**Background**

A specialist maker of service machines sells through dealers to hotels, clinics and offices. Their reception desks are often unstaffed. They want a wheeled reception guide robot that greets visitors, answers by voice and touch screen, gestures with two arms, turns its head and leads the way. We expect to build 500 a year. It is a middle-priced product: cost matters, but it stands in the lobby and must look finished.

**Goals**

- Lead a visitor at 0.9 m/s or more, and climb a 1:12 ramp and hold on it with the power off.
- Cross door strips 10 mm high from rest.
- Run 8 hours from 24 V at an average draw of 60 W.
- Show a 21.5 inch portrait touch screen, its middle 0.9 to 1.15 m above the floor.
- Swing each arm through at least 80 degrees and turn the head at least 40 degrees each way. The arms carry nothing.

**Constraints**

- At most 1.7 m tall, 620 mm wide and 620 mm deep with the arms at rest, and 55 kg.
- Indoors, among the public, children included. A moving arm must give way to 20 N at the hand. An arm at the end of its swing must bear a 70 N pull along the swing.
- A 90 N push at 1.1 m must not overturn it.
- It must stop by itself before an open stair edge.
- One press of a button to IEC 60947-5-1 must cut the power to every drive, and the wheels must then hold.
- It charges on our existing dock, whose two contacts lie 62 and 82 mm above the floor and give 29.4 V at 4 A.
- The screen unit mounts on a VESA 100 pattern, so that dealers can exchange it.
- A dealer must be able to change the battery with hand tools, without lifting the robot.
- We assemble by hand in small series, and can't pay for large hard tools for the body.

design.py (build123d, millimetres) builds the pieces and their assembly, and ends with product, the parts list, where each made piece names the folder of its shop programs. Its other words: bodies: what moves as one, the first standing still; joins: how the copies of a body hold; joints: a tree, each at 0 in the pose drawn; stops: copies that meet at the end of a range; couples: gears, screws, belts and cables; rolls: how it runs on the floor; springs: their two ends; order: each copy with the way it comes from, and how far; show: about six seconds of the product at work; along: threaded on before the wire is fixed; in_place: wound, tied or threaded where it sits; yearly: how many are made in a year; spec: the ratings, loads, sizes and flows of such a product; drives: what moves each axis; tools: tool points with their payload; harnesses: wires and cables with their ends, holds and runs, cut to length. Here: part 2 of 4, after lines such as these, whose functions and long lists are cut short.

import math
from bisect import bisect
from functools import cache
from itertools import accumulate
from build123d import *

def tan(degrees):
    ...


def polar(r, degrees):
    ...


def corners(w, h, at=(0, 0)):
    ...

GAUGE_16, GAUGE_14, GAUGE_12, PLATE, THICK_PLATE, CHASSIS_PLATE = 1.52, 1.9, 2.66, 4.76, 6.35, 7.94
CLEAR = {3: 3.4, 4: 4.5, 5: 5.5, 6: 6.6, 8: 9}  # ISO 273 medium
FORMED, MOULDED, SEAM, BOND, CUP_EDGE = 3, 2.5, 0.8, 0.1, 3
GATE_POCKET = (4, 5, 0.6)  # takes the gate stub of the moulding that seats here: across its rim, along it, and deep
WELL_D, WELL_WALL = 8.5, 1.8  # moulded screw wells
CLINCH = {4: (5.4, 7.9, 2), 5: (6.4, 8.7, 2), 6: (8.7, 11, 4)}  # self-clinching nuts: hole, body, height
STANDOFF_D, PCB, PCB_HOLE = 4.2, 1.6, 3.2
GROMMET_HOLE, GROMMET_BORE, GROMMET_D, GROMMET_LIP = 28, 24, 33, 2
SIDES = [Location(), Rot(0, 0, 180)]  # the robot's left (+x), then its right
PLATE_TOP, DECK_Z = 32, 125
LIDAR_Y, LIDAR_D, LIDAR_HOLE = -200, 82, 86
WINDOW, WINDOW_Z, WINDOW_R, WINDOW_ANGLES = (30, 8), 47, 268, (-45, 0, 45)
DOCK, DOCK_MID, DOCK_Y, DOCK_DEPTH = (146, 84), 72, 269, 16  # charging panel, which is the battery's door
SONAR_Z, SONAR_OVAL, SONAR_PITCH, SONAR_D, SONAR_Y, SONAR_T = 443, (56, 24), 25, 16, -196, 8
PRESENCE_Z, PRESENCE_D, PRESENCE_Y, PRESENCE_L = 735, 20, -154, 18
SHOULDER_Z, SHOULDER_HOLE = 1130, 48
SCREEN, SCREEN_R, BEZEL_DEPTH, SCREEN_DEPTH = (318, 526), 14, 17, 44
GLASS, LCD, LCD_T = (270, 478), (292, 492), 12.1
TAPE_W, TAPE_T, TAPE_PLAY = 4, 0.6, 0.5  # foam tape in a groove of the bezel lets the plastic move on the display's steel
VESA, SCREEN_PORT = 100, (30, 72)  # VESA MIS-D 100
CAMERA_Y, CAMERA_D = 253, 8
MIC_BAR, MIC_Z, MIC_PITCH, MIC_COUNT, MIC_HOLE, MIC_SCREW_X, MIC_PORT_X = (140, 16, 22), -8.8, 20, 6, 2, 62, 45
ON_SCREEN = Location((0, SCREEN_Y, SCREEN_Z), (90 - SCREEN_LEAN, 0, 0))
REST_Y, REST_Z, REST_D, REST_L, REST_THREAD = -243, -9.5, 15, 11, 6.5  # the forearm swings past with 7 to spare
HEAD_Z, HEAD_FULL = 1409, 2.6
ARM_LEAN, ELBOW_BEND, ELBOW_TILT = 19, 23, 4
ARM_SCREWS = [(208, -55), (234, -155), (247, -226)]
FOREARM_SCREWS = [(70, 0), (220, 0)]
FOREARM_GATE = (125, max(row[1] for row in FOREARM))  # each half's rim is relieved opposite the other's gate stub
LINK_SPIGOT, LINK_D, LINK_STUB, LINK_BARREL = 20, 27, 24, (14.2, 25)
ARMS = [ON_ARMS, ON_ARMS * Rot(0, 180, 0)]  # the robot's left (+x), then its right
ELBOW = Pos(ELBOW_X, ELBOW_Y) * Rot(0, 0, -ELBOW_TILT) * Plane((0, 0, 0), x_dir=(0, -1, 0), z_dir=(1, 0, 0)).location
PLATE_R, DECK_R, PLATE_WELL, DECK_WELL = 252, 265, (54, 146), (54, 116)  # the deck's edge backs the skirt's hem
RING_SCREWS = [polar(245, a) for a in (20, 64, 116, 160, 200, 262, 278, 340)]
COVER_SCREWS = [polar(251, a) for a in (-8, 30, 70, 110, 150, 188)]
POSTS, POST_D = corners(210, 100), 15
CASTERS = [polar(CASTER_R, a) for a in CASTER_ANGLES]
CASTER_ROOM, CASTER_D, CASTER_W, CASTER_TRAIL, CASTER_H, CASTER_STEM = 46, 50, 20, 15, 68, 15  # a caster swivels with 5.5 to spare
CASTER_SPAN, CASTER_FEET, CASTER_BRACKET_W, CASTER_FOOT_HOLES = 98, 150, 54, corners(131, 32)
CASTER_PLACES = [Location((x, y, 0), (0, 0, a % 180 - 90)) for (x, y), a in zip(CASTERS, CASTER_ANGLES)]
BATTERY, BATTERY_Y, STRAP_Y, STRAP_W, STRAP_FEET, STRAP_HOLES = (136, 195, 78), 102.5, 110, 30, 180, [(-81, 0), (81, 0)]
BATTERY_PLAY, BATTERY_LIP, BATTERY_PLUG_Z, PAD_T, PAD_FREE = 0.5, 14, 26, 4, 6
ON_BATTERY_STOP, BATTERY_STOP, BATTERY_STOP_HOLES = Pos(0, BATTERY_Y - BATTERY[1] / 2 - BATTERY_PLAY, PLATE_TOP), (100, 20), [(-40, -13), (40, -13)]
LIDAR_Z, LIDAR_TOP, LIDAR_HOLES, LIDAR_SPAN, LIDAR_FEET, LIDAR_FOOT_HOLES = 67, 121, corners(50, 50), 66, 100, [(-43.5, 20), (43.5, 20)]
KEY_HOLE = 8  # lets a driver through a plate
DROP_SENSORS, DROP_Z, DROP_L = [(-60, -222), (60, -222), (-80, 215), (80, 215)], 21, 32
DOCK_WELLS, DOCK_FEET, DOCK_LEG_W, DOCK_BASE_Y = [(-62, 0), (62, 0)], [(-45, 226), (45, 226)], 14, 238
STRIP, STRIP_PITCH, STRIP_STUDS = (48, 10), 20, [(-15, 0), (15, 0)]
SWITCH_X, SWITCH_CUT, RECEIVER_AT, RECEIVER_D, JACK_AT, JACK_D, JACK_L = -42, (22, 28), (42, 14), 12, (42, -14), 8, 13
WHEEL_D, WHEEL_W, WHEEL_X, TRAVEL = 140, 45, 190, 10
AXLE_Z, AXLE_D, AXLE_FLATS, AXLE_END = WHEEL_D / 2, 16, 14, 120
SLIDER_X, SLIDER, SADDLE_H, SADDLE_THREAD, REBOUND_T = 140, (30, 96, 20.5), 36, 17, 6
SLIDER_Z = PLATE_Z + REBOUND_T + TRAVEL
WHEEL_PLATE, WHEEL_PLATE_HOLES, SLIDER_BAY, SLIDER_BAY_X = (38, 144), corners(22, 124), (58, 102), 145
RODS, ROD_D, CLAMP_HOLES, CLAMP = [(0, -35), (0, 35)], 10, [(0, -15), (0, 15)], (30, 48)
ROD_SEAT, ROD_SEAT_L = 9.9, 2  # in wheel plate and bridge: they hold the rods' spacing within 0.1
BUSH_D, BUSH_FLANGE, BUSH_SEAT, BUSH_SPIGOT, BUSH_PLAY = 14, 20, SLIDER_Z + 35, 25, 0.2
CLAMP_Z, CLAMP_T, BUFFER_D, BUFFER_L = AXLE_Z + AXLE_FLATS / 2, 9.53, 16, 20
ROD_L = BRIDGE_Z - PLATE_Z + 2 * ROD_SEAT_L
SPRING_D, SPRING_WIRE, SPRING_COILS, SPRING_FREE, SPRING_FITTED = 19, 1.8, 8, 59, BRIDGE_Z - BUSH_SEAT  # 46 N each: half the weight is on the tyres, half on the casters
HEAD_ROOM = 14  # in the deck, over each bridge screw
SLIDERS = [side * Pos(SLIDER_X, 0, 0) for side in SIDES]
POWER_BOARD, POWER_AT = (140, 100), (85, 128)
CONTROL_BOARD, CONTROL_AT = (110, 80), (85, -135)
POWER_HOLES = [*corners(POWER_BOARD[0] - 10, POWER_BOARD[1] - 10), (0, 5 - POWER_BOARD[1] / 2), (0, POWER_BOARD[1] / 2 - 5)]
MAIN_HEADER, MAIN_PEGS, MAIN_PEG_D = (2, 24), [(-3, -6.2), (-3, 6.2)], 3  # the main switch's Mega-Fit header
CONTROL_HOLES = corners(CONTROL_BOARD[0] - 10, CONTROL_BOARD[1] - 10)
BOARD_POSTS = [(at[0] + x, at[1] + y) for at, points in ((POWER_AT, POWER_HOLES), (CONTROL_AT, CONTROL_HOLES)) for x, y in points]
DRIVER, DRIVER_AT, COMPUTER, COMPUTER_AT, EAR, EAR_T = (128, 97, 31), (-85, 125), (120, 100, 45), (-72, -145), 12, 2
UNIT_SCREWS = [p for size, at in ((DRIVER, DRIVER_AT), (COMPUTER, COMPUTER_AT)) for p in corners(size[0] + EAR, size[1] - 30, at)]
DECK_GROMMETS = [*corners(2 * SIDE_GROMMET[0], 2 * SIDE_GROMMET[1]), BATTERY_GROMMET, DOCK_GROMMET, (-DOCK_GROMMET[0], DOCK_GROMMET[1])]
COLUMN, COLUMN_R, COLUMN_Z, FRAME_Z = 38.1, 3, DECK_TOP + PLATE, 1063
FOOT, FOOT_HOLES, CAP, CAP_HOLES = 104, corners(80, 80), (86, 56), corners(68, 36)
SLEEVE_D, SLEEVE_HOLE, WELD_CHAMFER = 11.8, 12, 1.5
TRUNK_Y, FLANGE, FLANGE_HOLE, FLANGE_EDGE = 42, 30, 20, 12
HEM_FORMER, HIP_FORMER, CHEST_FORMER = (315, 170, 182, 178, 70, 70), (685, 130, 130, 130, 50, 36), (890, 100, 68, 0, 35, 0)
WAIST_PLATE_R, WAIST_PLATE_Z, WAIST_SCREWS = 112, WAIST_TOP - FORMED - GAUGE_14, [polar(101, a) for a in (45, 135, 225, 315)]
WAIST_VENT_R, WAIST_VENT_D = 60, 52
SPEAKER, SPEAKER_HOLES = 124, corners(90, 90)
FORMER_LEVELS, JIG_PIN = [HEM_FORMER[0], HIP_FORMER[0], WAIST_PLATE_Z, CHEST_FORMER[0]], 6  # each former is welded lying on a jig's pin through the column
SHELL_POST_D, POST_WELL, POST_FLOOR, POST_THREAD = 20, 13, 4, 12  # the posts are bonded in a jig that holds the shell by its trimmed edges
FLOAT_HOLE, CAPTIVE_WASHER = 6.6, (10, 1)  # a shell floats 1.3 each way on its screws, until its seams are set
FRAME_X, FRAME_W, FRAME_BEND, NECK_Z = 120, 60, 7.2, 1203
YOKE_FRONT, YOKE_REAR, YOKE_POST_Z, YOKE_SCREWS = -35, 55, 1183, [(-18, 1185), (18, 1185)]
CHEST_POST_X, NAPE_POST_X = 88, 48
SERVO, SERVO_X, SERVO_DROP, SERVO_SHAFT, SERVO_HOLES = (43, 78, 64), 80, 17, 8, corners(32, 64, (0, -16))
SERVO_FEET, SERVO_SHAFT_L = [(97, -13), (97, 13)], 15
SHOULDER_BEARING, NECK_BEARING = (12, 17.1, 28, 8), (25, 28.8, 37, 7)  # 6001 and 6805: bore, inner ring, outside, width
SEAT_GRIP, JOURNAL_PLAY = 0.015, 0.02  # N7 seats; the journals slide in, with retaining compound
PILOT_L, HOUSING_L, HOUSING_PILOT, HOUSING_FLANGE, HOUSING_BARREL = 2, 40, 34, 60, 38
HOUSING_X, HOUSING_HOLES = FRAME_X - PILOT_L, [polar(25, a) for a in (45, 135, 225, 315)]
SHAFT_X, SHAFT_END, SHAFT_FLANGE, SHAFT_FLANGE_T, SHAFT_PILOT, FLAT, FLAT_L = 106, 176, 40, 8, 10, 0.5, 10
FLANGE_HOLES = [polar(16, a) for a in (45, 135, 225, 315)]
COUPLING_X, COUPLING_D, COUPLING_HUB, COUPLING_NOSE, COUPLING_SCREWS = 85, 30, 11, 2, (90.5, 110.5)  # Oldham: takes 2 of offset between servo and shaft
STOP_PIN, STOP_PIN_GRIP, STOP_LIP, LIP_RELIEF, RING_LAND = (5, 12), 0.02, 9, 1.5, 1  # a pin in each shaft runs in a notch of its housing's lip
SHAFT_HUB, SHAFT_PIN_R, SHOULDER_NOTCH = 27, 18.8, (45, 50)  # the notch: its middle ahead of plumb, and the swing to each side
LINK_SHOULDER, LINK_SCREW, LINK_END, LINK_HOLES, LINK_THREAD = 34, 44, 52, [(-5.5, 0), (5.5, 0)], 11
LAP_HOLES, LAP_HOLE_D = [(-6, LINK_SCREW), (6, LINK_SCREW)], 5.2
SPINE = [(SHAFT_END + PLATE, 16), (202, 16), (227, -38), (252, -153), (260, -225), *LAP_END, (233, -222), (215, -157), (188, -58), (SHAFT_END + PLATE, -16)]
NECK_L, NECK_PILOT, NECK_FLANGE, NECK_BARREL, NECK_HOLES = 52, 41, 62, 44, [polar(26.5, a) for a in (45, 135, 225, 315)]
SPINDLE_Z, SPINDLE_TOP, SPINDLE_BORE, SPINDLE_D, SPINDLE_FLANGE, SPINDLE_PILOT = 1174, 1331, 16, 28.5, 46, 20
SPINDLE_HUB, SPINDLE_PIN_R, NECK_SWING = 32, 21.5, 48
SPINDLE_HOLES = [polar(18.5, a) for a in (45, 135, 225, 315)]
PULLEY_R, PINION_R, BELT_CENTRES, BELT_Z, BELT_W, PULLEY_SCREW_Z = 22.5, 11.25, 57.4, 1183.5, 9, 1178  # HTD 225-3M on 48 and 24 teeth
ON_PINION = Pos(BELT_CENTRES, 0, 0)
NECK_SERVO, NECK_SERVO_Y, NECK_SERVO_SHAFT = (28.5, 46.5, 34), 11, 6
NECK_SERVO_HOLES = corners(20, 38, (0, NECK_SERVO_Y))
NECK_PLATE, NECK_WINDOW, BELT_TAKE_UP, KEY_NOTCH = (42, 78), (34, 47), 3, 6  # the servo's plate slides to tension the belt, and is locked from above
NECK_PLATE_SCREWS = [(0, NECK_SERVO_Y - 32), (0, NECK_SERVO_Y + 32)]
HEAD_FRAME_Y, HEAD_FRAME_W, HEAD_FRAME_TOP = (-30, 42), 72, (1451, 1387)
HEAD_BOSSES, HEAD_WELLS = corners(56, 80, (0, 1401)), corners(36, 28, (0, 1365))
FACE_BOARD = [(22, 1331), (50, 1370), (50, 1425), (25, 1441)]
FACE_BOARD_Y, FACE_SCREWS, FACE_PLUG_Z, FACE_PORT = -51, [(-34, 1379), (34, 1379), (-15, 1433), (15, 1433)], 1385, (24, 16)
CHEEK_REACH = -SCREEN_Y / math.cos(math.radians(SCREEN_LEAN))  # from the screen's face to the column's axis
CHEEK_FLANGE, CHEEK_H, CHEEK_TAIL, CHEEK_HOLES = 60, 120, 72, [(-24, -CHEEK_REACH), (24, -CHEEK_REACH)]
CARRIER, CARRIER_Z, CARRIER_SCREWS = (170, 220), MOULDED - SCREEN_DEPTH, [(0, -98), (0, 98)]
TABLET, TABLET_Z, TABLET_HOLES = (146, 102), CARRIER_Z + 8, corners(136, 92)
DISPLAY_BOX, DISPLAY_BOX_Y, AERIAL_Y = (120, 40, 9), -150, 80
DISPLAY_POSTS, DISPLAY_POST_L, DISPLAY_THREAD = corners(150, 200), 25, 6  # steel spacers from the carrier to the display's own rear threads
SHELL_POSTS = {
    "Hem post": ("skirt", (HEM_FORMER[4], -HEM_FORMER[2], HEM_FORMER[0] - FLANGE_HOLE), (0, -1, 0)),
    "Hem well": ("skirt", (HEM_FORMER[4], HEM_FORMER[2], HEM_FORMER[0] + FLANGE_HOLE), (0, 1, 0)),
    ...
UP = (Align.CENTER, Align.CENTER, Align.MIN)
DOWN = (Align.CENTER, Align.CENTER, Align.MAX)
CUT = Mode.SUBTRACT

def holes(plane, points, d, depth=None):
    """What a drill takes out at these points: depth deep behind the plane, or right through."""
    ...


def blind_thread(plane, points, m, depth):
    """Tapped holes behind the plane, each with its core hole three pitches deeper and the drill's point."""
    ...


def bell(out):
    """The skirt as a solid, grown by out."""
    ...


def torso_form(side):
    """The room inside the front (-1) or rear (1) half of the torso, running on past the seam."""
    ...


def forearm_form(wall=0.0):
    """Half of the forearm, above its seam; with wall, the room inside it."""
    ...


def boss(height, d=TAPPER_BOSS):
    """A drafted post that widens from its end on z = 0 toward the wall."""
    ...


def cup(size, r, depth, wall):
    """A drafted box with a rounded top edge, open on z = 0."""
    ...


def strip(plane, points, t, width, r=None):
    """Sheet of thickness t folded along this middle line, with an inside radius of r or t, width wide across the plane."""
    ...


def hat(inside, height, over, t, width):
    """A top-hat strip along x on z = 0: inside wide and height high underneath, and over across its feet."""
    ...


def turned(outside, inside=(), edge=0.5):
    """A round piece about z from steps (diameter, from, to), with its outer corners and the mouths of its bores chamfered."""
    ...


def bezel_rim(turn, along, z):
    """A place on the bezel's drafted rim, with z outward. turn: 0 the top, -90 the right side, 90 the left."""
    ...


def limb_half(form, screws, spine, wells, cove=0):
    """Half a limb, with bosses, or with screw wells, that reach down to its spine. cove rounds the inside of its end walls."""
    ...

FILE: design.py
def make_forearm_inner():
    with BuildPart() as half:
        add(limb_half(forearm_form, FOREARM_SCREWS, THICK_PLATE, True))
        with Locations((FOREARM_GATE[0], -FOREARM_GATE[1])):
            Box(*GATE_POCKET, rotation=(0, 0, 90), align=UP, mode=CUT)
    return half.part


# ---- Posts bonded into the formed shells
def post_points(*names):
    return [(side * SHELL_POSTS[name][1][0], SHELL_POSTS[name][1][2]) for name in names for side in (1, -1)]


def post_mirrors(name):
    """The signs of x and y for each copy of a post: two to a shell, four to the pair of side panels."""
    return [(i, j) for i in (1, -1) for j in (1, -1)[:1 + name.endswith("stud")]]


def post_seats(name, lift=0.0):
    """The seats of the copies of a post, with z toward the shell."""
    shell, (x, y, z), (u, v, w) = SHELL_POSTS[name]
    return [Plane((i * x, j * y, z), z_dir=(i * u, v, w)).offset(lift).location for i, j in post_mirrors(name)]


@cache
def post_fit(name):
    """The length and mitre at which a post meets its shell across a glue line, and the way that its long side points."""
    shell, seat, way = SHELL_POSTS[name]
    plane = Plane(seat, z_dir=way)
    room = Rot(0, 0, 45) * bell(-FORMED) if shell == "skirt" else torso_form(way[1])
    rim = [polar(SHELL_POST_D / 2, a) for a in range(0, 360, 90)]
    reach = [max((p - plane.origin).dot(plane.z_dir) for p, n in room.find_intersection_points(Axis(plane.from_local_coords(q), way))) for q in rim]
    rise = Vector(reach[0] - reach[2], reach[1] - reach[3]) / SHELL_POST_D
    length = min(reach[0] + reach[2], reach[1] + reach[3]) / 2 - BOND / 2
    return round(length, 1), round(math.degrees(math.atan(rise.length)) * 2) / 2, plane.x_dir * rise.X + plane.y_dir * rise.Y


def post_places(name):
    long_side = post_fit(name)[2]
    return [Plane(seat.position, x_dir=(i * long_side.X, j * long_side.Y, long_side.Z), z_dir=seat.z_axis.direction).location for seat, (i, j) in zip(post_seats(name), post_mirrors(name))]


def make_shell_post(name):
    """ABS rod, mitred to its shell: posts and studs are tapped, a well takes a screw from outside."""
    length, mitre, long_side = post_fit(name)
    with BuildPart() as post:
        Cylinder(SHELL_POST_D / 2, length + SHELL_POST_D, align=UP)
        split(bisect_by=Plane((0, 0, length), z_dir=(tan(mitre), 0, -1)))
        if not name.endswith("well"):
            add(blind_thread(-Plane.XY, [(0, 0)], 4, POST_THREAD), mode=CUT)
        else:
            add(holes(Plane.XY, [(0, 0)], FLOAT_HOLE), mode=CUT)
            with Locations((0, 0, POST_FLOOR)):
                Cylinder(POST_WELL / 2, 2 * length, align=UP, mode=CUT)
    return post.part


# ---- Chassis
def spread(places, points):
    """Where points of a piece fall in x and y, for each of its places."""
    return [tuple((place * Pos(*point)).position)[:2] for place in places for point in points]


def make_bottom_plate():
    """Carries casters, suspension and battery, and keeps the centre of mass low."""
    with BuildPart() as plate:
        with BuildSketch():
            Circle(PLATE_R)
            for x, y in CASTERS:
                SlotCenterPoint((1.5 * x, 1.5 * y), (x, y), 2 * CASTER_ROOM, mode=CUT)
            with GridLocations(2 * WHEEL_X, 1, 2, 1):
                RectangleRounded(*PLATE_WELL, 5, mode=CUT)
            with GridLocations(2 * SLIDER_BAY_X, 1, 2, 1):
                RectangleRounded(*SLIDER_BAY, 5, mode=CUT)
        extrude(amount=CHASSIS_PLATE)
        add(holes(Plane.XY, POSTS, CLEAR[8]), mode=CUT)
        add(holes(Plane.XY, spread([Pos(0, LIDAR_Y)], LIDAR_HOLES), KEY_HOLE), mode=CUT)
        add(holes(Plane.XY, DROP_SENSORS, 12), mode=CUT)
        add(holes(Plane.XY, spread(CASTER_PLACES, CASTER_FOOT_HOLES) + spread(SLIDERS, WHEEL_PLATE_HOLES), 4), mode=CUT)
        add(holes(Plane.XY, spread([Pos(0, STRAP_Y)], STRAP_HOLES) + spread([ON_BATTERY_STOP], BATTERY_STOP_HOLES), 4), mode=CUT)
        add(holes(Plane.XY, RING_SCREWS + spread([Pos(0, LIDAR_Y)], LIDAR_FOOT_HOLES) + DOCK_FEET, 4), mode=CUT)
    return plate.part


def make_deck():
    """Carries the column and the electronics; its underside is the roof of the lidar's slot."""
    with BuildPart() as deck:
        with BuildSketch():
            Circle(DECK_R)
            with GridLocations(2 * WHEEL_X, 1, 2, 1):
                RectangleRounded(*DECK_WELL, 5, mode=CUT)
        extrude(amount=PLATE)
        add(holes(Plane.XY, POSTS, CLEAR[8]), mode=CUT)
        add(holes(Plane.XY, spread(SLIDERS, RODS), HEAD_ROOM), mode=CUT)
        add(holes(Plane.XY, DOCK_FEET, KEY_HOLE), mode=CUT)
        add(holes(Plane.XY, FOOT_HOLES, CLINCH[6][0]), mode=CUT)
        add(holes(Plane.XY, DECK_GROMMETS, GROMMET_HOLE), mode=CUT)
        add(holes(Plane.XY, BOARD_POSTS, STANDOFF_D), mode=CUT)
        add(holes(Plane.XY, COVER_SCREWS + UNIT_SCREWS, 4), mode=CUT)
    return deck.part


def pillar(d, length, m):
    """A bar tapped at both ends."""
    with BuildPart() as bar:
        add(turned([(d, 0, length)]))
        for end in (-Plane.XY, Plane.XY.offset(length)):
            add(blind_thread(end, [(0, 0)], m, 2 * m + 2), mode=CUT)
    return bar.part


def make_deck_post():
    return pillar(POST_D, DECK_Z - PLATE_TOP, 8)


def make_guide_rod():
    return pillar(ROD_D - BUSH_PLAY, ROD_L, 6)


def make_caster_bracket():
    with BuildPart() as bracket:
        add(hat(CASTER_SPAN, CASTER_H - PLATE_TOP, CASTER_FEET, GAUGE_12, CASTER_BRACKET_W))
        add(holes(Plane.XY, [(0, 0)], CLEAR[8]), mode=CUT)
        add(holes(Plane.XY, CASTER_FOOT_HOLES, CLEAR[4]), mode=CUT)
    return bracket.part


def make_wheel_plate():
    """Carries one wheel's whole suspension, which goes in from below."""
    with BuildPart() as plate:
        with BuildSketch():
            RectangleRounded(*WHEEL_PLATE, 6)
        extrude(amount=PLATE)
        add(holes(Plane.XY, RODS, CLEAR[6]), mode=CUT)
        add(holes(Plane.XY.offset(PLATE), RODS, ROD_SEAT, ROD_SEAT_L), mode=CUT)
        add(holes(Plane.XY, WHEEL_PLATE_HOLES, CLEAR[4]), mode=CUT)
    return plate.part


def make_slider():
    with BuildPart() as slider:
        with BuildSketch():
            RectangleRounded(*SLIDER[:2], 5)
        extrude(amount=SLIDER[2])
        Box(*CLAMP, SADDLE_H, align=UP)
        with Locations((0, 0, AXLE_Z - AXLE_FLATS / 2 - SLIDER_Z)):
            Box(SLIDER[0], AXLE_D + 0.1, AXLE_D, align=UP, mode=CUT)
        add(holes(Plane.XY, RODS, BUSH_D), mode=CUT)
        add(blind_thread(Plane.XY.offset(SADDLE_H), CLAMP_HOLES, 6, SADDLE_THREAD), mode=CUT)
    return slider.part


def make_axle_clamp():
    """Bears on the axle's flat and stands clear of the saddle, so its screws squeeze the axle."""
    with BuildPart() as clamp:
        with BuildSketch():
            RectangleRounded(*CLAMP, 3)
        extrude(amount=CLAMP_T)
        add(holes(Plane.XY, CLAMP_HOLES, CLEAR[6]), mode=CUT)
    return clamp.part


def bush_steps():
    seat = BUSH_SEAT - SLIDER_Z
    return [(BUSH_D + 0.05, 0, SLIDER[2]), (BUSH_FLANGE, SLIDER[2], seat), (BUSH_D, seat, seat + BUSH_SPIGOT)], [(ROD_D, 0, seat + BUSH_SPIGOT)]


def make_guide_bush():
    return turned(*bush_steps())


def make_wheel_spring():
    return turned([(SPRING_D, 0, SPRING_FITTED)], [(SPRING_D - 2 * SPRING_WIRE, 0, SPRING_FITTED)], 0)


def make_spring_bridge():
    with BuildPart() as bridge:
        with BuildSketch():
            SlotOverall(SLIDER[1], SLIDER[0] - 4, rotation=90)
        extrude(amount=PLATE)
        add(holes(Plane.XY, RODS, CLEAR[6]), mode=CUT)
        add(holes(-Plane.XY, RODS, ROD_SEAT, ROD_SEAT_L), mode=CUT)
        add(holes(Plane.XY, [(0, 0)], 5), mode=CUT)
    return bridge.part


def make_battery_stop():
    t, (width, foot) = GAUGE_14, BATTERY_STOP
    with BuildPart() as stop:
        add(strip(Plane.YZ, [(-foot, t / 2), (-t / 2, t / 2), (-t / 2, BATTERY_LIP)], t, width))
        add(holes(Plane.XY, BATTERY_STOP_HOLES, CLEAR[4]), mode=CUT)
    return stop.part


def make_battery_strap():
    with BuildPart() as strap:
        add(hat(BATTERY[0] + 2 * BATTERY_PLAY, BATTERY[2] + PAD_T, STRAP_FEET, GAUGE_16, STRAP_W))
        add(holes(Plane.XY, STRAP_HOLES, CLEAR[4]), mode=CUT)
    return strap.part


def make_lidar_bracket():
    with BuildPart() as bracket:
        add(hat(LIDAR_SPAN, LIDAR_Z - PLATE_TOP - GAUGE_14, LIDAR_FEET, GAUGE_14, 66))
        add(holes(Plane.XY, LIDAR_HOLES, CLEAR[3]), mode=CUT)
        add(holes(Plane.XY, LIDAR_FOOT_HOLES, CLEAR[4]), mode=CUT)
    return bracket.part


def make_dock_bracket():
    """Its lip shuts the battery in; its legs carry the charging panel."""
    t, lip, back = GAUGE_12, BATTERY_Y + BATTERY[1] / 2 + BATTERY_PLAY + GAUGE_12 / 2, DOCK_Y - DOCK_DEPTH - GAUGE_12 / 2
    with BuildPart() as bracket:
        add(strip(Plane.YZ, [(lip, BATTERY_LIP), (lip, t / 2), (DOCK_BASE_Y, t / 2)], t, 2 * DOCK_WELLS[1][0] + DOCK_LEG_W))
        with Locations(*DOCK_WELLS):
            add(strip(Plane.YZ, [(DOCK_BASE_Y, t / 2), (back, t / 2), (back, DOCK_MID - PLATE_TOP + 8)], t, DOCK_LEG_W))
        add(holes(Plane.XY, DOCK_FEET, CLEAR[4]), mode=CUT)
        add(holes(Plane.XZ, [(x, DOCK_MID - PLATE_TOP) for x, y in DOCK_WELLS], CLINCH[4][0]), mode=CUT)
    return bracket.part


def strip_studs():
    return spread([Pos(0, STRIP_PITCH / 2), Pos(0, -STRIP_PITCH / 2)], STRIP_STUDS)


def make_dock_panel():
    """Holds the charging strips and jack, the dock receiver and the main switch. It swings aside on its harness, and the battery slides out."""
    with BuildPart() as panel:
        add(Pos(0, 0, -DOCK_DEPTH) * cup(DOCK, 5, DOCK_DEPTH, MOULDED))
        with Locations(*[(x, y, -DOCK_DEPTH) for x, y in DOCK_WELLS]):
            add(boss(DOCK_DEPTH - 1, WELL_D + 2 * WELL_WALL))
            add(Pos(0, 0, MOULDED) * boss(DOCK_DEPTH, WELL_D), mode=CUT)
        with Locations((SWITCH_X, 0)):
            Box(*SWITCH_CUT, 2 * MOULDED, mode=CUT)
        add(holes(Plane.XY, DOCK_WELLS, CLEAR[4]), mode=CUT)
        add(holes(Plane.XY, [RECEIVER_AT], RECEIVER_D + 2 * BOND), mode=CUT)
        add(holes(Plane.XY, [JACK_AT], JACK_D + 0.2), mode=CUT)
        add(holes(Plane.XY, strip_studs(), CLEAR[3]), mode=CUT)
    return panel.part


def make_charging_strip():
    with BuildPart() as contact:
        with BuildSketch():
            SlotOverall(*STRIP)
        extrude(amount=GAUGE_16)
        add(holes(Plane.XY, STRIP_STUDS, 3), mode=CUT)
    return contact.part


# ---- Column
def cheek_bolts():
    return [tuple((ON_SCREEN * Pos(0, *p)).position)[1:] for p in CHEEK_HOLES]


def make_column():
    with BuildPart() as column:
        with BuildSketch():
            RectangleRounded(COLUMN, COLUMN, COLUMN_R)
            offset(amount=-GAUGE_14, mode=CUT)
        extrude(amount=FRAME_Z - PLATE - COLUMN_Z)
        add(holes(Plane.YZ, [(y, z - COLUMN_Z) for y, z in cheek_bolts()], SLEEVE_HOLE), mode=CUT)
        add(holes(Plane.YZ, [(0, z - JIG_PIN / 2 - COLUMN_Z) for z in FORMER_LEVELS], JIG_PIN), mode=CUT)
    return column.part


def make_column_sleeve():
    """Keeps a cheek bolt from crushing the column; the welds lie in its chamfers."""
    with BuildPart() as sleeve:
        add(turned([(SLEEVE_D, 0, COLUMN)], edge=WELD_CHAMFER))
        add(holes(Plane.XY, [(0, 0)], CLEAR[6]), mode=CUT)
    return sleeve.part


def end_plate(size, points, d):
    with BuildPart() as plate:
        with BuildSketch():
            RectangleRounded(*size, 8)
        extrude(amount=PLATE)
        add(holes(Plane.XY, points, d), mode=CUT)
        add(holes(Plane.XY, [(0, 0)], 10), mode=CUT)  # vents the tube while it is welded
    return plate.part


def make_column_foot():
    return end_plate((FOOT, FOOT), FOOT_HOLES, CLEAR[6])


def make_column_cap():
    return end_plate(CAP, CAP_HOLES, CLEAR[5])


def column_ways():
    """The openings in a former for the column and for the trunk's grommet."""
    with BuildSketch() as ways:
        RectangleRounded(COLUMN + 0.3, COLUMN + 0.3, COLUMN_R)
        with Locations((0, TRUNK_Y)):
            Circle(GROMMET_HOLE / 2)
    return ways.sketch


def former(z, width, reach, side_reach, post_x, post_y):
    """The front flange turns down and the rear one up, so that a driver reaches the front screws from behind."""
    t = GAUGE_14
    with BuildPart() as plate:
        add(strip(Plane.YZ, [(t / 2 - reach, -FLANGE), (t / 2 - reach, t / 2), (reach - t / 2, t / 2), (reach - t / 2, FLANGE)], t, width))
        if side_reach:
            x = side_reach - t / 2
            add(strip(Plane.XZ, [(-x, FLANGE), (-x, t / 2), (x, t / 2), (x, FLANGE)], t, 2 * (post_y + FLANGE_EDGE)))
            add(holes(Plane.YZ, [(-post_y, FLANGE_HOLE), (post_y, FLANGE_HOLE)], FLOAT_HOLE), mode=CUT)
            with BuildSketch():
                with GridLocations(1, reach + 50, 1, 2):
                    RectangleRounded(width - 50, reach - 90, 12)
                with GridLocations(side_reach + 60, 1, 2, 1):
                    RectangleRounded(side_reach - 100, 2 * post_y - 34, 12)
            extrude(amount=t, mode=CUT)
        extrude(column_ways(), t, mode=CUT)
        add(holes(Plane.XZ, corners(2 * post_x, 2 * FLANGE_HOLE)[0::2], FLOAT_HOLE), mode=CUT)
        add(holes(Plane.XZ, corners(2 * post_x, 2 * FLANGE_HOLE)[1::2], CLINCH[4][0]), mode=CUT)
    return plate.part


def make_hem_former():
    return former(*HEM_FORMER)


def make_hip_former():
    return former(*HIP_FORMER)


def make_chest_former():
    return former(*CHEST_FORMER)


def make_waist_plate():
    with BuildPart() as plate:
        with BuildSketch():
            Circle(WAIST_PLATE_R)
            with PolarLocations(WAIST_VENT_R, 3, 180, 270):
                Circle(WAIST_VENT_D / 2, mode=CUT)
        extrude(amount=GAUGE_14)
        extrude(column_ways(), GAUGE_14, mode=CUT)
        add(holes(Plane.XY, WAIST_SCREWS, CLINCH[4][0]), mode=CUT)
    return plate.part


def make_speaker_plate():
    with BuildPart() as plate:
        with BuildSketch():
            RectangleRounded(SPEAKER - 14, SPEAKER - 14, 8)
        extrude(amount=GAUGE_14)
        add(holes(Plane.XY, SPEAKER_HOLES, CLEAR[4]), mode=CUT)
    return plate.part


def make_screen_cheek():
    t, tail = GAUGE_12, -CHEEK_REACH - 14
    web, flange = (COLUMN + t) / 2, -SCREEN_DEPTH - t / 2
    with BuildPart() as cheek:
        add(strip(Plane.XZ, [(CHEEK_FLANGE, flange), (web, flange), (web, tail)], t, CHEEK_H))
        with BuildSketch(Plane.YZ) as side:
            half = [(CHEEK_H / 2, 0), (CHEEK_H / 2, flange - 16), (CHEEK_TAIL / 2, tail)]
            Polygon(*[(-y, z) for y, z in half], *half[::-1], align=None)
            fillet(side.vertices().group_by(Axis.Y)[0], 6)
        extrude(amount=2 * CHEEK_FLANGE, both=True, mode=Mode.INTERSECT)
        add(holes(Plane.XY, corners(VESA, VESA), CLEAR[4]), mode=CUT)
        add(holes(Plane.YZ, CHEEK_HOLES, CLEAR[6]), mode=CUT)
    return cheek.part


def make_screen_carrier():
    with BuildPart() as carrier:
        with BuildSketch():
            RectangleRounded(*CARRIER, 10)
            RectangleRounded(*SCREEN_PORT, 4, mode=CUT)
        extrude(amount=GAUGE_14)
        add(holes(Plane.XY, DISPLAY_POSTS, CLEAR[4]), mode=CUT)
        add(holes(Plane.XY, corners(VESA, VESA) + CARRIER_SCREWS, CLINCH[4][0]), mode=CUT)
        add(holes(Plane.XY, TABLET_HOLES, STANDOFF_D), mode=CUT)
    return carrier.part


# ---- Shoulders and neck
def make_shoulder_frame():
    t, x, top = PLATE, FRAME_X - PLATE / 2, NECK_Z - FRAME_Z - 7
    axis = Plane.YZ.shift_origin((0, 0, SHOULDER_Z - FRAME_Z))
    with BuildPart() as frame:
        add(strip(Plane.XZ, [(-x, top), (-x, t / 2), (x, t / 2), (x, top)], t, FRAME_W, FRAME_BEND))
        add(holes(axis, [(0, 0)], HOUSING_PILOT + 0.3), mode=CUT)
        add(holes(axis, HOUSING_HOLES, CLEAR[4]), mode=CUT)
        add(holes(Plane.YZ, [(y, z - FRAME_Z) for y, z in YOKE_SCREWS], 4), mode=CUT)
        add(holes(Plane.XY, CAP_HOLES, CLINCH[5][0]), mode=CUT)
        add(holes(Plane.XY, spread(SIDES, SERVO_FEET), CLEAR[4]), mode=CUT)
    return frame.part


def make_neck_yoke():
    """Closes the shoulder frame, and carries the neck drive and the top of the torso."""
    t, x, middle = GAUGE_12, FRAME_X + GAUGE_12 / 2, -GAUGE_12 / 2
    with BuildPart() as yoke:
        add(strip(Plane.XZ, [(-x, 4 - FLANGE), (-x, middle), (x, middle), (x, 4 - FLANGE)], t, FRAME_W - 8))
        add(strip(Plane.YZ, [(YOKE_FRONT + t / 2, -FLANGE), (YOKE_FRONT + t / 2, middle), (0, middle)], t, 2 * CHEST_POST_X + 24))
        add(strip(Plane.YZ, [(0, middle), (YOKE_REAR - t / 2, middle), (YOKE_REAR - t / 2, -FLANGE)], t, 2 * BELT_CENTRES + 48))
        add(holes(Plane.XY, [(0, 0)], NECK_PILOT + 0.3), mode=CUT)
        add(holes(Plane.XY, NECK_HOLES, CLEAR[4]), mode=CUT)
        with BuildSketch():
            with Locations((BELT_CENTRES, NECK_SERVO_Y)):
                RectangleRounded(*NECK_WINDOW, 3)
        extrude(amount=-t, mode=CUT)
        add(holes(Plane.XY, spread([ON_PINION], NECK_PLATE_SCREWS), 4), mode=CUT)
        with BuildSketch(Plane.XZ):
            with Locations((0, -FLANGE), (BELT_CENTRES, -FLANGE)):
                SlotCenterToCenter(2 * (PULLEY_SCREW_Z - NECK_Z + FLANGE), KEY_NOTCH, rotation=90)  # for the key of each pulley's screw
        extrude(amount=-YOKE_REAR, mode=CUT)
        add(holes(Plane.YZ, [(y, z - NECK_Z) for y, z in YOKE_SCREWS], CLEAR[4]), mode=CUT)
        add(holes(Plane.XZ.offset(-YOKE_FRONT), [(x, z - NECK_Z) for x, z in post_points("Chest post")], FLOAT_HOLE, t), mode=CUT)
        add(holes(Plane.XZ, [(x, z - NECK_Z) for x, z in post_points("Nape well")], CLINCH[4][0], YOKE_REAR), mode=CUT)
    return yoke.part


def make_neck_plate():
    with BuildPart() as plate:
        with BuildSketch():
            with Locations((0, NECK_SERVO_Y)):
                RectangleRounded(*NECK_PLATE, 4)
            Circle(NECK_SERVO_SHAFT / 2 + 2, mode=CUT)
            with Locations(*NECK_PLATE_SCREWS):
                SlotCenterToCenter(2 * BELT_TAKE_UP, CLEAR[4], mode=CUT)
        extrude(amount=GAUGE_12)
        add(holes(Plane.XY, NECK_SERVO_HOLES, CLEAR[3]), mode=CUT)
    return plate.part


def make_servo_bracket():
    t, high = GAUGE_12, SHOULDER_Z - FRAME_Z - PLATE
    axis = Plane.YZ.shift_origin((0, 0, high))
    with BuildPart() as bracket:
        add(strip(Plane.XZ, [(t / 2, high + 23), (t / 2, t / 2), (FRAME_X - PLATE - FRAME_BEND - SERVO_X, t / 2)], t, SERVO[0] + 1))
        add(holes(axis, [(0, 0)], SERVO_SHAFT + 6), mode=CUT)
        add(holes(axis, SERVO_HOLES, CLEAR[3]), mode=CUT)
        add(holes(Plane.XY, [(x - SERVO_X, y) for x, y in SERVO_FEET], CLINCH[4][0]), mode=CUT)
    return bracket.part


def housing_steps(bearing, length, pilot, flange, barrel):
    """A flanged sleeve with a bearing seat at each end, and a lip beyond the outer one."""
    seat, width, end = bearing[2] - SEAT_GRIP, bearing[3], length + STOP_LIP
    return ([(pilot, 0, PILOT_L), (flange, PILOT_L, PILOT_L + 7), (barrel, PILOT_L + 7, end)],
            [(seat, 0, width), (bearing[2] - 3, width, length - width), (seat, length - width, length), (bearing[2] + LIP_RELIEF, length, end)])


def stop_notch(length, middle, swing):
    """What is milled out of a housing's lip, so that the stop pin swings that far to each side of the angle middle."""
    with BuildPart() as notch:
        with BuildSketch(Plane.XY.offset(length + RING_LAND).rotated((0, 0, middle))):
            with Locations((-STOP_PIN[0] / 2 / math.sin(math.radians(swing)), 0)):
                Polygon((0, 0), polar(NECK_FLANGE, -swing), polar(NECK_FLANGE, swing), align=None)
        extrude(amount=STOP_LIP)
    return notch.part


def pin_hole(steps, depth):
    """The reamed seat of the stop pin, from -y into the hub of a shaft with these steps."""
    hub, start, end = steps[2]
    return holes(Plane.XZ.offset(hub / 2), [(0, start + STOP_LIP / 2)], STOP_PIN[0] - STOP_PIN_GRIP, depth)


SHOULDER_HOUSING = housing_steps(SHOULDER_BEARING, HOUSING_L, HOUSING_PILOT, HOUSING_FLANGE, HOUSING_BARREL)
NECK_HOUSING = housing_steps(NECK_BEARING, NECK_L, NECK_PILOT, NECK_FLANGE, NECK_BARREL)

SHOULDER_STOPS, NECK_STOPS = (270 - SHOULDER_NOTCH[0], SHOULDER_NOTCH[1]), (270, NECK_SWING)


def make_shoulder_housing():
    with BuildPart() as housing:
        add(turned(*SHOULDER_HOUSING))
        add(stop_notch(HOUSING_L, *SHOULDER_STOPS), mode=CUT)
        add(holes(Plane.XY, HOUSING_HOLES, 4), mode=CUT)
    return housing.part


def make_neck_housing():
    with BuildPart() as housing:
        add(turned(*NECK_HOUSING))
        add(stop_notch(NECK_L, *NECK_STOPS), mode=CUT)
        add(holes(Plane.XY, NECK_HOLES, 4), mode=CUT)
    return housing.part


def shaft_steps():
    collar, face = HOUSING_X + HOUSING_L - SHAFT_X, SHAFT_END - SHAFT_X
    return [(SHOULDER_BEARING[0] - JOURNAL_PLAY, 0, collar), (16, collar, collar + RING_LAND), (SHAFT_HUB, collar + RING_LAND, face - SHAFT_FLANGE_T),
            (SHAFT_FLANGE, face - SHAFT_FLANGE_T, face), (SHAFT_PILOT, face, face + 3)]


def spindle_steps():
    collar, face = NECK_Z - PILOT_L + NECK_L - SPINDLE_Z, SPINDLE_TOP - SPINDLE_Z
    return [(NECK_BEARING[0] - JOURNAL_PLAY, 0, collar), (SPINDLE_D, collar, collar + RING_LAND), (SPINDLE_HUB, collar + RING_LAND, face - 7),
            (SPINDLE_FLANGE, face - 7, face), (SPINDLE_PILOT, face, face + 2)], [(SPINDLE_BORE, 0, face + 2)]


def flat(d, length):
    """What is milled off the +y side of a shaft's end, for a set screw."""
    return Solid.make_box(d, d, length, Plane((-d / 2, d / 2 - FLAT, 0)))


def make_shoulder_shaft():
    with BuildPart() as shaft:
        add(turned(shaft_steps()))
        add(flat(SHOULDER_BEARING[0], FLAT_L), mode=CUT)
        add(pin_hole(shaft_steps(), SHAFT_HUB), mode=CUT)
        add(holes(Plane.XY, FLANGE_HOLES, 4), mode=CUT)
    return shaft.part


def make_neck_spindle():
    with BuildPart() as spindle:
        add(turned(*spindle_steps()))
        add(flat(NECK_BEARING[0], FLAT_L), mode=CUT)
        add(pin_hole(spindle_steps()[0], SPINDLE_HUB / 2), mode=CUT)
        add(holes(Plane.XY, SPINDLE_HOLES, 4), mode=CUT)
    return spindle.part


def make_head_frame():
    t, (front, rear), (top, nape) = GAUGE_14, HEAD_FRAME_Y, (z - SPINDLE_TOP for z in HEAD_FRAME_TOP)
    face = Plane.XZ.offset(-front).shift_origin((0, front, -SPINDLE_TOP))
    with BuildPart() as frame:
        add(strip(Plane.YZ, [(front + t / 2, top), (front + t / 2, t / 2), (24, t / 2)], t, HEAD_FRAME_W))
        add(strip(Plane.YZ, [(0, t / 2), (rear - t / 2, t / 2), (rear - t / 2, nape)], t, HEAD_FRAME_W - 22))
        add(holes(Plane.XY, [(0, 0)], SPINDLE_PILOT + 0.3), mode=CUT)
        add(holes(Plane.XY, SPINDLE_HOLES, CLEAR[4]), mode=CUT)
        add(holes(face, HEAD_BOSSES, CLEAR[3], t), mode=CUT)
        add(holes(face.offset(front - rear + t), HEAD_WELLS, CLINCH[4][0], t), mode=CUT)
        with BuildSketch(face):
            with Locations((0, FACE_PLUG_Z)):
                RectangleRounded(*FACE_PORT, 3)
        extrude(amount=-t, mode=CUT)
    return frame.part


# ---- Inside the arms
def make_arm_flange():
    with BuildPart() as flange:
        Cylinder(SHAFT_FLANGE / 2 + 2, PLATE, align=UP)
        add(holes(Plane.XY, [(0, 0)], SHAFT_PILOT + 0.3), mode=CUT)
        add(holes(Plane.XY, FLANGE_HOLES, CLEAR[4]), mode=CUT)
    return flange.part


def make_arm_spine():
    with BuildPart() as spine:
        with BuildSketch() as outline:
            Polygon(*SPINE[::-1], align=None)
            fillet(outline.vertices().sort_by(Axis.X)[2:], 4)
        extrude(amount=PLATE / 2, both=True)
        add(holes(Plane.XY, ARM_SCREWS, CLEAR[4]), mode=CUT)
        add(holes(Plane.XY, spread([ELBOW * Plane.XZ.location], LAP_HOLES), LAP_HOLE_D), mode=CUT)
    return spine.part


def link_flank():
    """Radius and z along the elbow link: spigot, bright barrel, and the stub in the upper arm."""
    (z0, z1), r, start = LINK_BARREL, LINK_D / 2, THICK_PLATE / 2
    return [(LINK_SPIGOT / 2 - 0.5, start), (LINK_SPIGOT / 2, start + 0.5), (LINK_SPIGOT / 2, z0), (r - 1.5, z0), (r, z0 + 3), (r, z1 - 3),
            (LINK_STUB / 2, z1), (LINK_STUB / 2, LINK_END - 0.5), (LINK_STUB / 2 - 0.5, LINK_END)]


def make_elbow_link():
    with BuildPart() as link:
        with BuildSketch(Plane.XZ):
            Polygon(*link_flank(), (0, LINK_END), (0, THICK_PLATE / 2), align=None)
        revolve(axis=Axis.Z)
        with Locations((0, -PLATE / 2, LINK_SHOULDER)):
            Box(LINK_D, LINK_D, LINK_END, align=(Align.CENTER, Align.MIN, Align.MIN), mode=CUT)
        add(holes(Plane.XZ, LAP_HOLES, 5), mode=CUT)
        add(blind_thread(-Plane.XY.offset(THICK_PLATE / 2), LINK_HOLES, 4, LINK_THREAD), mode=CUT)
    return link.part


def make_forearm_spine():
    with BuildPart() as spine:
        with BuildSketch() as outline:
            tip = FOREARM_SCREWS[-1][0] + 8
            Polygon((-14, -18), (tip, -8), (tip, 8), (-14, 18), align=None)
            fillet(outline.vertices(), 6)
        extrude(amount=THICK_PLATE / 2, both=True)
        add(holes(Plane.XY, FOREARM_SCREWS, CLEAR[4]), mode=CUT)
        add(holes(Plane.XY, spread([Rot(0, 0, ELBOW_BEND)], LINK_HOLES), CLEAR[4]), mode=CUT)
    return spine.part


# ---- Bare circuit boards
def bare_board(size, points):
    with BuildPart() as board:
        Box(*size, PCB, align=UP)
        add(holes(Plane.XY, points, PCB_HOLE), mode=CUT)
    return board.part


def make_power_board():
    with BuildPart() as board:
        add(bare_board(POWER_BOARD, POWER_HOLES))
        add(holes(Plane.XY, spread([Pos(*MAIN_HEADER)], MAIN_PEGS), MAIN_PEG_D), mode=CUT)
    return board.part


def make_control_board():
    return bare_board(CONTROL_BOARD, CONTROL_HOLES)


def face_outline():
    return [(x, z - HEAD_Z) for x, z in FACE_BOARD] + [(-x, z - HEAD_Z) for x, z in FACE_BOARD[::-1]]


def make_face_board():
    with BuildPart() as board:
        with BuildSketch():
            Polygon(*face_outline(), align=None)
        extrude(amount=PCB)
        add(holes(Plane.XY, [(x, z - HEAD_Z) for x, z in FACE_SCREWS], PCB_HOLE), mode=CUT)
    return board.part


# ---- Bought units, by their outsides
def block(w, d, h, at=(0, 0, 0)):
    return Solid.make_box(w, d, h, Plane((at[0] - w / 2, at[1] - d / 2, at[2])))


def facing(at, out, row=(1, 0, 0)):
    return Plane(at, x_dir=row, z_dir=out).location


# Sockets: the plug's name, and its place on the unit
X, Y, Z = Vector(1, 0, 0), Vector(0, 1, 0), Vector(0, 0, 1)
PLUGS = {"XT60": (15.5, 8.2), "MR30": (11.7, 5.5), "RJ45": (13.5, 13), "USB-A": (16, 8), "USB-C": (12, 6.5), "U.FL": (3, 3), "DF13 20": (26.6, 3.2),
         "JST VH 2": (7.9, 8.5), "JST EH 4": (12, 3.8), "JST GH 4": (6.2, 4.2), "JST SH 4": (5, 2.8),
         **{f"JST XH {n}": (2.5 * n + 2.3, 5.7) for n in range(2, 8)}, **{f"JST PH {n}": (2 * n + 1.8, 4.5) for n in range(2, 5)}}
SHROUD = 3
SOCKETS = {
    "Battery": {"out": ("XT60", facing((0, BATTERY[1] / 2, BATTERY_PLUG_Z), Y))},
    "Lidar": {"usb": ("USB-C", facing((0, LIDAR_D / 2 + 2, 7), Y))},
    "Range sensor": {"out": ("JST PH 3", facing((0, 7, -9), Y))},
    "Ultrasonic sensor": {"out": ("JST PH 4", facing((0, 0, -6), -Z))},
    "Presence sensor": {"out": ("JST PH 4", facing((0, 0, -PRESENCE_L), -Z))},
    "Speaker": {"in": ("JST XH 2", facing((40, -SPEAKER / 2, 14), -Y))},
    "Wheel driver": {"stop": ("JST XH 2", facing((28, -DRIVER[1] / 2, 20), -Y))} | {name: (kind, facing((side * (DRIVER[0] / 2 - 7), y, DRIVER[2]), Z, Y)) for name, kind, side, y in (
        ("left phases", "MR30", 1, -36), ("left sensors", "JST XH 7", 1, -14), ("right phases", "MR30", -1, -36), ("right sensors", "JST XH 7", -1, -14),
        ("left brake", "JST PH 2", 1, 3), ("right brake", "JST PH 2", -1, 3), ("can", "JST PH 3", 1, 17), ("power", "XT60", 1, 36))},
    "Navigation computer": {"usb": ("USB-A", facing((-6, COMPUTER[1] / 2, 32), Y)), "ethernet": ("RJ45", facing((27, COMPUTER[1] / 2, 30), Y)),
                            "power": ("JST XH 2", facing((COMPUTER[0] / 2, 20, 25), X, Y)), "serial": ("JST XH 3", facing((COMPUTER[0] / 2, -10, 36), X, Y))},
    "Shoulder servo": {f"{name} {side}": ("JST EH 4", facing((side * SERVO[0] / 2, y, -46), X * side, Z)) for side in (1, -1) for name, y in (("lower", -40), ("upper", 8))},
    "Neck servo": {"bus": ("JST EH 4", facing((-NECK_SERVO[0] / 2, 22, -14), -X, Y))},
    "Display": {name: (kind, facing((x, DISPLAY_BOX_Y + DISPLAY_BOX[1] / 2, -MOULDED - LCD_T - DISPLAY_BOX[2] / 2), Y)) for name, kind, x in (("video", "DF13 20", 4), ("touch", "JST PH 4", 30), ("backlight", "JST XH 4", 48))},
    "Interaction computer": {
        **{name: (kind, facing((0, y, -11), -Z)) for name, kind, y in (("ethernet", "RJ45", 20), ("power", "JST VH 2", -2), ("speaker", "JST PH 2", -20))},
        **{name: (kind, facing((x, side * TABLET[1] / 2, 4), Y * side)) for name, kind, x, side in (
            ("video", "DF13 20", -38, -1), ("touch", "JST PH 4", -12, -1), ("backlight", "JST XH 4", 6, -1), ("camera", "JST GH 4", -30, 1), ("microphones", "JST SH 4", 14, 1))},
        **{f"aerial {side}": ("U.FL", facing((side * 62, 25, PCB), Z, Y)) for side in (1, -1)}},
}


def socketed(unit, name):
    """A unit with the shrouds of its sockets."""
    with BuildPart() as whole:
        add(unit)
        for kind, place in SOCKETS[name].values():
            w, h = PLUGS[kind]
            add(place * (block(w + 1.6, h + 1.6, SHROUD) - block(w + 0.2, h + 0.2, SHROUD)))
    return whole.part


def make_hub_axle():
    """The stator of the hub motor, about z from the wheel's middle; the leads leave through the axle."""
    with BuildPart() as axle:
        add(turned([(AXLE_D, AXLE_END - WHEEL_X, -15), (100, -15, 15)]))
        for side in (-1, 1):
            add(block(AXLE_D, 2, SLIDER_X + SLIDER[0] / 2 - AXLE_END, (0, side * (AXLE_FLATS / 2 + 1), AXLE_END - WHEEL_X)), mode=CUT)
    return axle.part


def make_hub_wheel():
    with BuildPart() as wheel:
        Cylinder(WHEEL_D / 2, WHEEL_W)
        fillet(wheel.edges().filter_by(GeomType.CIRCLE), 10)
        with Locations((0, 0, -WHEEL_W / 2), (0, 0, WHEEL_W / 2)):
            Cylinder(55, 4, mode=CUT)
        add(turned([(AXLE_D + 0.1, -WHEEL_W, -15.05), (100.1, -15.05, 15.05)], edge=0), mode=CUT)
    return wheel.part


def make_caster_stem():
    return turned([(16, CASTER_H - 12, CASTER_H - 10), (10, CASTER_H - 10, CASTER_H - 2), (32, CASTER_H - 2, CASTER_H), (8, CASTER_H, CASTER_H + CASTER_STEM)])


def make_caster_fork():
    crown, axle = CASTER_H - 9.95, (CASTER_TRAIL, CASTER_D / 2)
    with BuildPart() as fork:
        with BuildSketch(Plane.YZ) as leg:
            Polygon((-11, crown), (axle[0] - 7, axle[1] - 7), (axle[0] + 9, axle[1] - 7), (11, crown), align=None)
            fillet(leg.vertices().group_by(Axis.Y)[0], 6)
        extrude(amount=CASTER_W / 2 + 2.5, both=True)
        Box(CASTER_W + 0.2, 200, 200, mode=CUT)
        add(turned([(36, crown, CASTER_H - 2.05)], [(10.1, crown, CASTER_H - 2.05)]))
        with Locations(Location((0, *axle), (0, 90, 0))):
            Cylinder(3, CASTER_W + 8)
    return fork.part


def make_caster_wheel():
    with BuildPart() as wheel:
        Cylinder(CASTER_D / 2, CASTER_W)
        fillet(wheel.edges().filter_by(GeomType.CIRCLE), 4)
        Cylinder(3.05, CASTER_W, mode=CUT)
    return wheel.part


def make_battery():
    """Its rounded edges lead it in under the strap's pad; the fuse sits beside the socket."""
    with BuildPart() as pack:
        Box(*BATTERY, align=UP)
        fillet(pack.faces().sort_by(Axis.Z)[-1].edges(), 5)
        add(block(24, 12, 12, (-30, BATTERY[1] / 2, BATTERY_PLUG_Z - 6)))
    return pack.part


def make_lidar():
    with BuildPart() as lidar:
        Cylinder(LIDAR_D / 2, LIDAR_TOP - LIDAR_Z, align=UP)
        fillet(lidar.faces().sort_by(Axis.Z)[-1].edges(), 4)
        add(block(24, 12, 14, (0, LIDAR_D / 2 - 4, 0)))
        add(holes(-Plane.XY, LIDAR_HOLES, 3, 8), mode=CUT)
    return lidar.part


def eared_box(size):
    """A finned case on a base plate with an ear at each end."""
    w, d, h = size
    with BuildPart() as case:
        add([block(w + 2 * EAR, d, EAR_T), block(w, d, h)])
        add([block(4, d, 5, (x, 0, h - 5)) for x in range(-48, 49, 8)], mode=CUT)
        add(holes(Plane.XY, corners(w + EAR, d - 30), CLEAR[4]), mode=CUT)
    return case.part


def make_range_sensor():
    """z = 0 is its lens, in the base ring's window."""
    with BuildPart() as sensor:
        with BuildSketch():
            SlotOverall(WINDOW[0] - 2 * BOND, WINDOW[1] - 2 * BOND)
        extrude(amount=-3.2)
        add(block(34, 14, 9.3, (0, 0, -12.5)))
    return sensor.part


def make_main_switch():
    with BuildPart() as switch:
        add([block(SWITCH_CUT[0] + 3, SWITCH_CUT[1] + 4, 2), block(17, 22, 5), block(SWITCH_CUT[0] - 0.2, SWITCH_CUT[1] - 0.2, 18, (0, 0, -18))])
        with BuildSketch(Plane.YZ):
            reach = SWITCH_CUT[1] / 2
            Polygon((-reach + 0.1, -9), (reach - 0.1, -9), (reach + 0.5, -MOULDED - 0.05), (-reach - 0.5, -MOULDED - 0.05), align=None)  # snap wings
        extrude(amount=4, both=True)
    return switch.part


def make_presence_sensor():
    with BuildPart() as sensor:
        Cylinder(PRESENCE_D / 2 - BOND, PRESENCE_L, align=DOWN)
        fillet(sensor.faces().sort_by(Axis.Z)[-1].edges(), 2)
        Cylinder(6, 1, align=DOWN, mode=CUT)
    return sensor.part


def make_sonar():
    with BuildPart() as sonar:
        add(block(45, 16, 6, (0, 0, -6)))
        with GridLocations(SONAR_PITCH, 1, 2, 1):
            Cylinder(SONAR_D / 2, SONAR_T - 0.5, align=UP)
    return sonar.part


def make_speaker():
    with BuildPart() as speaker:
        with BuildSketch():
            RectangleRounded(SPEAKER, SPEAKER, 10)
        extrude(amount=SPEAKER)
        with Locations((0, 0, SPEAKER)):
            Cone(16, 50, 16, align=DOWN, mode=CUT)
        add(holes(-Plane.XY, SPEAKER_HOLES, 4, 10), mode=CUT)
    return speaker.part


def make_stop_button():
    """z = 0 is the face of the panel."""
    with BuildPart() as button:
        add(turned([(22, -34, 0), (29, 0, 7), (22, 7, 13), (40, 13, 25)], edge=0))
        fillet(button.faces().sort_by(Axis.Z)[-1].edges(), 8)
    return button.part


def servo_case(size, middle, shaft, points):
    """Behind z = 0, with its output on the z axis."""
    with BuildPart() as case:
        with BuildSketch():
            with Locations((0, middle)):
                RectangleRounded(*size[:2], 3)
        extrude(amount=-size[2])
        add(turned([(shaft + 6.1, -12.05, -7.95), (shaft + 0.1, -7.95, 0)], edge=0), mode=CUT)
        add(holes(Plane.XY, points, 3, 7), mode=CUT)
    return case.part


def servo_output(shaft, length):
    with BuildPart() as output:
        add(turned([(shaft + 6, -12, -8), (shaft, -8, length)]))
        add(Pos(0, 0, length - 9) * flat(shaft, 9), mode=CUT)
    return output.part


def set_screw_holes(m, heights):
    return [Solid.make_cylinder(m / 2, 40, Plane((0, 0, z), z_dir=(0, 1, 0))) for z in heights]


def make_coupling():
    """Two hubs and the disc between them; the outer hub's nose bears on the inner bearing's ring."""
    length = HOUSING_X - COUPLING_X
    nose = length - COUPLING_NOSE
    disc = (COUPLING_HUB, nose - COUPLING_HUB)
    with BuildPart() as coupling:
        add(turned([(COUPLING_D, 0, disc[0]), (COUPLING_D - 2, *disc), (COUPLING_D, disc[1], nose), (16.5, nose, length)],
                   [(SERVO_SHAFT + 0.02, 0, disc[0]), (SHOULDER_BEARING[0] + 0.02, disc[0], length)]))
        add(set_screw_holes(6, [x - COUPLING_X for x in COUPLING_SCREWS]), mode=CUT)
    return coupling.part


def pulley(r, hub, bore, nose):
    """A timing pulley. The one whose nose reaches up to the bearing has no flanges, so that the belt slides on."""
    low, high = BELT_Z - SPINDLE_Z - 0.5, BELT_Z - SPINDLE_Z + BELT_W + 0.5
    plain = [(hub, 0, low), (2 * r, low, high), (SPINDLE_D, high, NECK_Z - PILOT_L - SPINDLE_Z)]
    steps = plain if nose else [(hub, 0, low - 1), (2 * r + 5, low - 1, low), (2 * r, low, high), (2 * r + 5, high, high + 1)]
    with BuildPart() as wheel:
        add(turned(steps, [(bore + 0.02, 0, steps[-1][2])], 0))
        add(set_screw_holes(4, [PULLEY_SCREW_Z - SPINDLE_Z]), mode=CUT)
    return wheel.part


def make_neck_belt():
    wrap = math.degrees(math.acos((PULLEY_R - PINION_R) / BELT_CENTRES))
    with BuildPart() as belt:
        for out, mode in ((1.3, Mode.ADD), (0, CUT)):
            with BuildSketch():
                with BuildLine():
                    large = CenterArc((0, 0), PULLEY_R + out, wrap, 360 - 2 * wrap)
                    small = CenterArc((BELT_CENTRES, 0), PINION_R + out, -wrap, 2 * wrap)
                    Line(large @ 1, small @ 0)
                    Line(small @ 1, large @ 0)
                make_face()
            extrude(amount=BELT_W, dir=(0, 0, 1), mode=mode)
    return belt.part


def bearing_ring(bearing, outer):
    bore, ring, seat, width = bearing
    return turned([(seat if outer else ring, 0, width)], [(ring + 0.1 if outer else bore, 0, width)], 0.3)


def make_display():
    with BuildPart() as display:
        with BuildSketch():
            RectangleRounded(GLASS[0] + 0.4, GLASS[1] + 0.4, 2)
        extrude(amount=-MOULDED - BOND)
        add([block(*LCD, LCD_T - BOND, (0, 0, -MOULDED - LCD_T)), block(*DISPLAY_BOX, (0, DISPLAY_BOX_Y, -MOULDED - LCD_T - DISPLAY_BOX[2]))])
        add(holes(-Plane.XY.offset(-MOULDED - LCD_T), DISPLAY_POSTS, 4, DISPLAY_THREAD + 1.5), mode=CUT)
    return display.part


def make_bezel_tape():
    with BuildPart() as tape:
        with BuildSketch():
            Rectangle(*LCD)
            Rectangle(LCD[0] - 2 * TAPE_W, LCD[1] - 2 * TAPE_W, mode=CUT)
        extrude(amount=TAPE_T)
    return tape.part


def make_carrier_spacer():
    with BuildPart() as spacer:
        with BuildSketch():
            RegularPolygon(3.5, 6, major_radius=False)
        extrude(amount=DISPLAY_POST_L)
        Cylinder(2, DISPLAY_POST_L + DISPLAY_THREAD, align=UP)
        add(holes(-Plane.XY, [(0, 0)], 4, 10), mode=CUT)
    return spacer.part


def make_interaction_computer():
    with BuildPart() as computer:
        add([block(*TABLET, PCB), block(60, 60, 14), block(24, 66, 11, (0, 0, -11))])
        add([block(110, 8, 8, (0, side * (TABLET[1] / 2 - 4), 0)) for side in (-1, 1)])
        add([block(3, 60, 9, (x, 0, 5)) for x in range(-24, 25, 6)], mode=CUT)
        add(holes(Plane.XY, TABLET_HOLES, PCB_HOLE), mode=CUT)
    return computer.part


def make_camera():
    with BuildPart() as camera:
        Cylinder(CAMERA_D / 2, MOULDED + BOND, align=DOWN)
        add(block(36, 9, 6, (0, 0, -MOULDED - BOND - 6)))
    return camera.part


def grommet(t):
    return turned([(GROMMET_D, -GROMMET_LIP, 0), (GROMMET_HOLE, 0, t), (GROMMET_D, t, t + GROMMET_LIP)], [(GROMMET_BORE, -GROMMET_LIP, t + GROMMET_LIP)], 0.8)


def make_tie_mount():
    with BuildPart() as mount:
        add([block(14, 14, 1.2), block(7, 9, 4)])
        add(block(7, 5, 1.6, (0, 0, 1.2)), mode=CUT)
    return mount.part


def hex_nut(m, across, height):
    with BuildPart() as nut:
        with BuildSketch():
            RegularPolygon(across / 2, 6, major_radius=False)
            Circle(m / 2, mode=CUT)
        extrude(amount=height)
    return nut.part


@cache
def standard(name):
    """A fastener from its catalogue name."""
    kind, size = name.split()
    d, length = (*map(float, size.lstrip("M").split("x")), 0)[:2]
    if kind in ("ISO4032", "ISO7040"):
        return hex_nut(d, *{3: (5.5, 2.4), 6: (10, 7), 8: (13, 9)}[d])
    if kind == "CLINCH":
        hole, body, high = CLINCH[d]
        return turned([(hole, -0.9, 0), (body, 0, high)], [(d, -0.9, high)], 0)
    if kind == "STANDOFF":
        return turned([(STANDOFF_D, 0, length)], [(d, 0, length)], 0)
    if kind == "INSERT":
        return turned([(d + 1, -length, 0)], [(d, -length, 0)], 0)
    if kind == "SEMS":
        return Pos(0, 0, CAPTIVE_WASHER[1]) * standard(f"ISO4762 {size}") + turned([(CAPTIVE_WASHER[0], 0, CAPTIVE_WASHER[1])], edge=0)
    if kind == "STUD":
        return turned([(d, 0, length)], edge=0)
    head, high = {"ISO4762": ({3: 5.5, 4: 7, 5: 8.5, 6: 10, 8: 13}.get(d), d), "ISO7380": ({3: 5.7, 4: 7.6, 5: 9.5, 6: 10.5, 8: 14}.get(d), 0.55 * d), "TAPPING": (5.5, 2.4), "ISO4026": (d, 0)}[kind]
    with BuildPart() as screw:
        Cylinder(d / 2, length, align=DOWN)
        chamfer(screw.faces().sort_by(Axis.Z)[0].edges(), 0.12 * d)
        if high:
            Cylinder(head / 2, high, align=UP)
            chamfer(screw.faces().sort_by(Axis.Z)[-1].edges(), high * (0.1 if kind == "ISO4762" else 0.6))
        with BuildSketch(Plane.XY.offset(high)):
            RegularPolygon(0.3 * d, 6, major_radius=False)
        extrude(amount=-0.4 * d, mode=CUT)
    return screw.part


# ---- Where things sit
def on(plane, points=((0, 0),), z=0.0, flip=False):
    """Places at these points of a plane or place, z above it; flip turns them over."""
    base = plane.location if isinstance(plane, Plane) else plane
    return [base * Pos(x, y, z) * Rot(180 * flip, 0, 0) for x, y in points]


def each(places, points=((0, 0),), z=0.0, flip=False):
    return [at for place in places for at in on(place, points, z, flip)]


FLOOR, FRONT = Plane.XY, Plane.XZ  # on FRONT, points are x and z, and heights run toward -y
SHOULDERS = [side * Pos(0, 0, SHOULDER_Z) * Plane.YZ.location for side in SIDES]
SHAFTS = [arm * Plane((0, 0, 0), x_dir=(0, 0, -1), z_dir=(1, 0, 0)).location for arm in ARMS]
ELBOWS = [arm * ELBOW for arm in ARMS]
BOTH_ARMS_SCREWS = [(side * x, y) for side in (1, -1) for x, y in ARM_SCREWS]
HUBS = [side * Location((WHEEL_X, 0, AXLE_Z)) * Plane.YZ.location for side in SIDES]
RESTS = [ON_SCREEN * bezel_rim(90 * side, side * REST_Y, REST_Z) for side in (-1, 1)]
ON_MIC = ON_SCREEN * bezel_rim(0, 0, MIC_Z)
STOP_PINS = [*(at * Location((0, -SHAFT_PIN_R, SHAFT_X + shaft_steps()[2][1] + STOP_LIP / 2), (-90, 0, 0)) for at in SHAFTS),
             Location((0, -SPINDLE_PIN_R, SPINDLE_Z + spindle_steps()[0][2][1] + STOP_LIP / 2), (-90, 0, 0))]
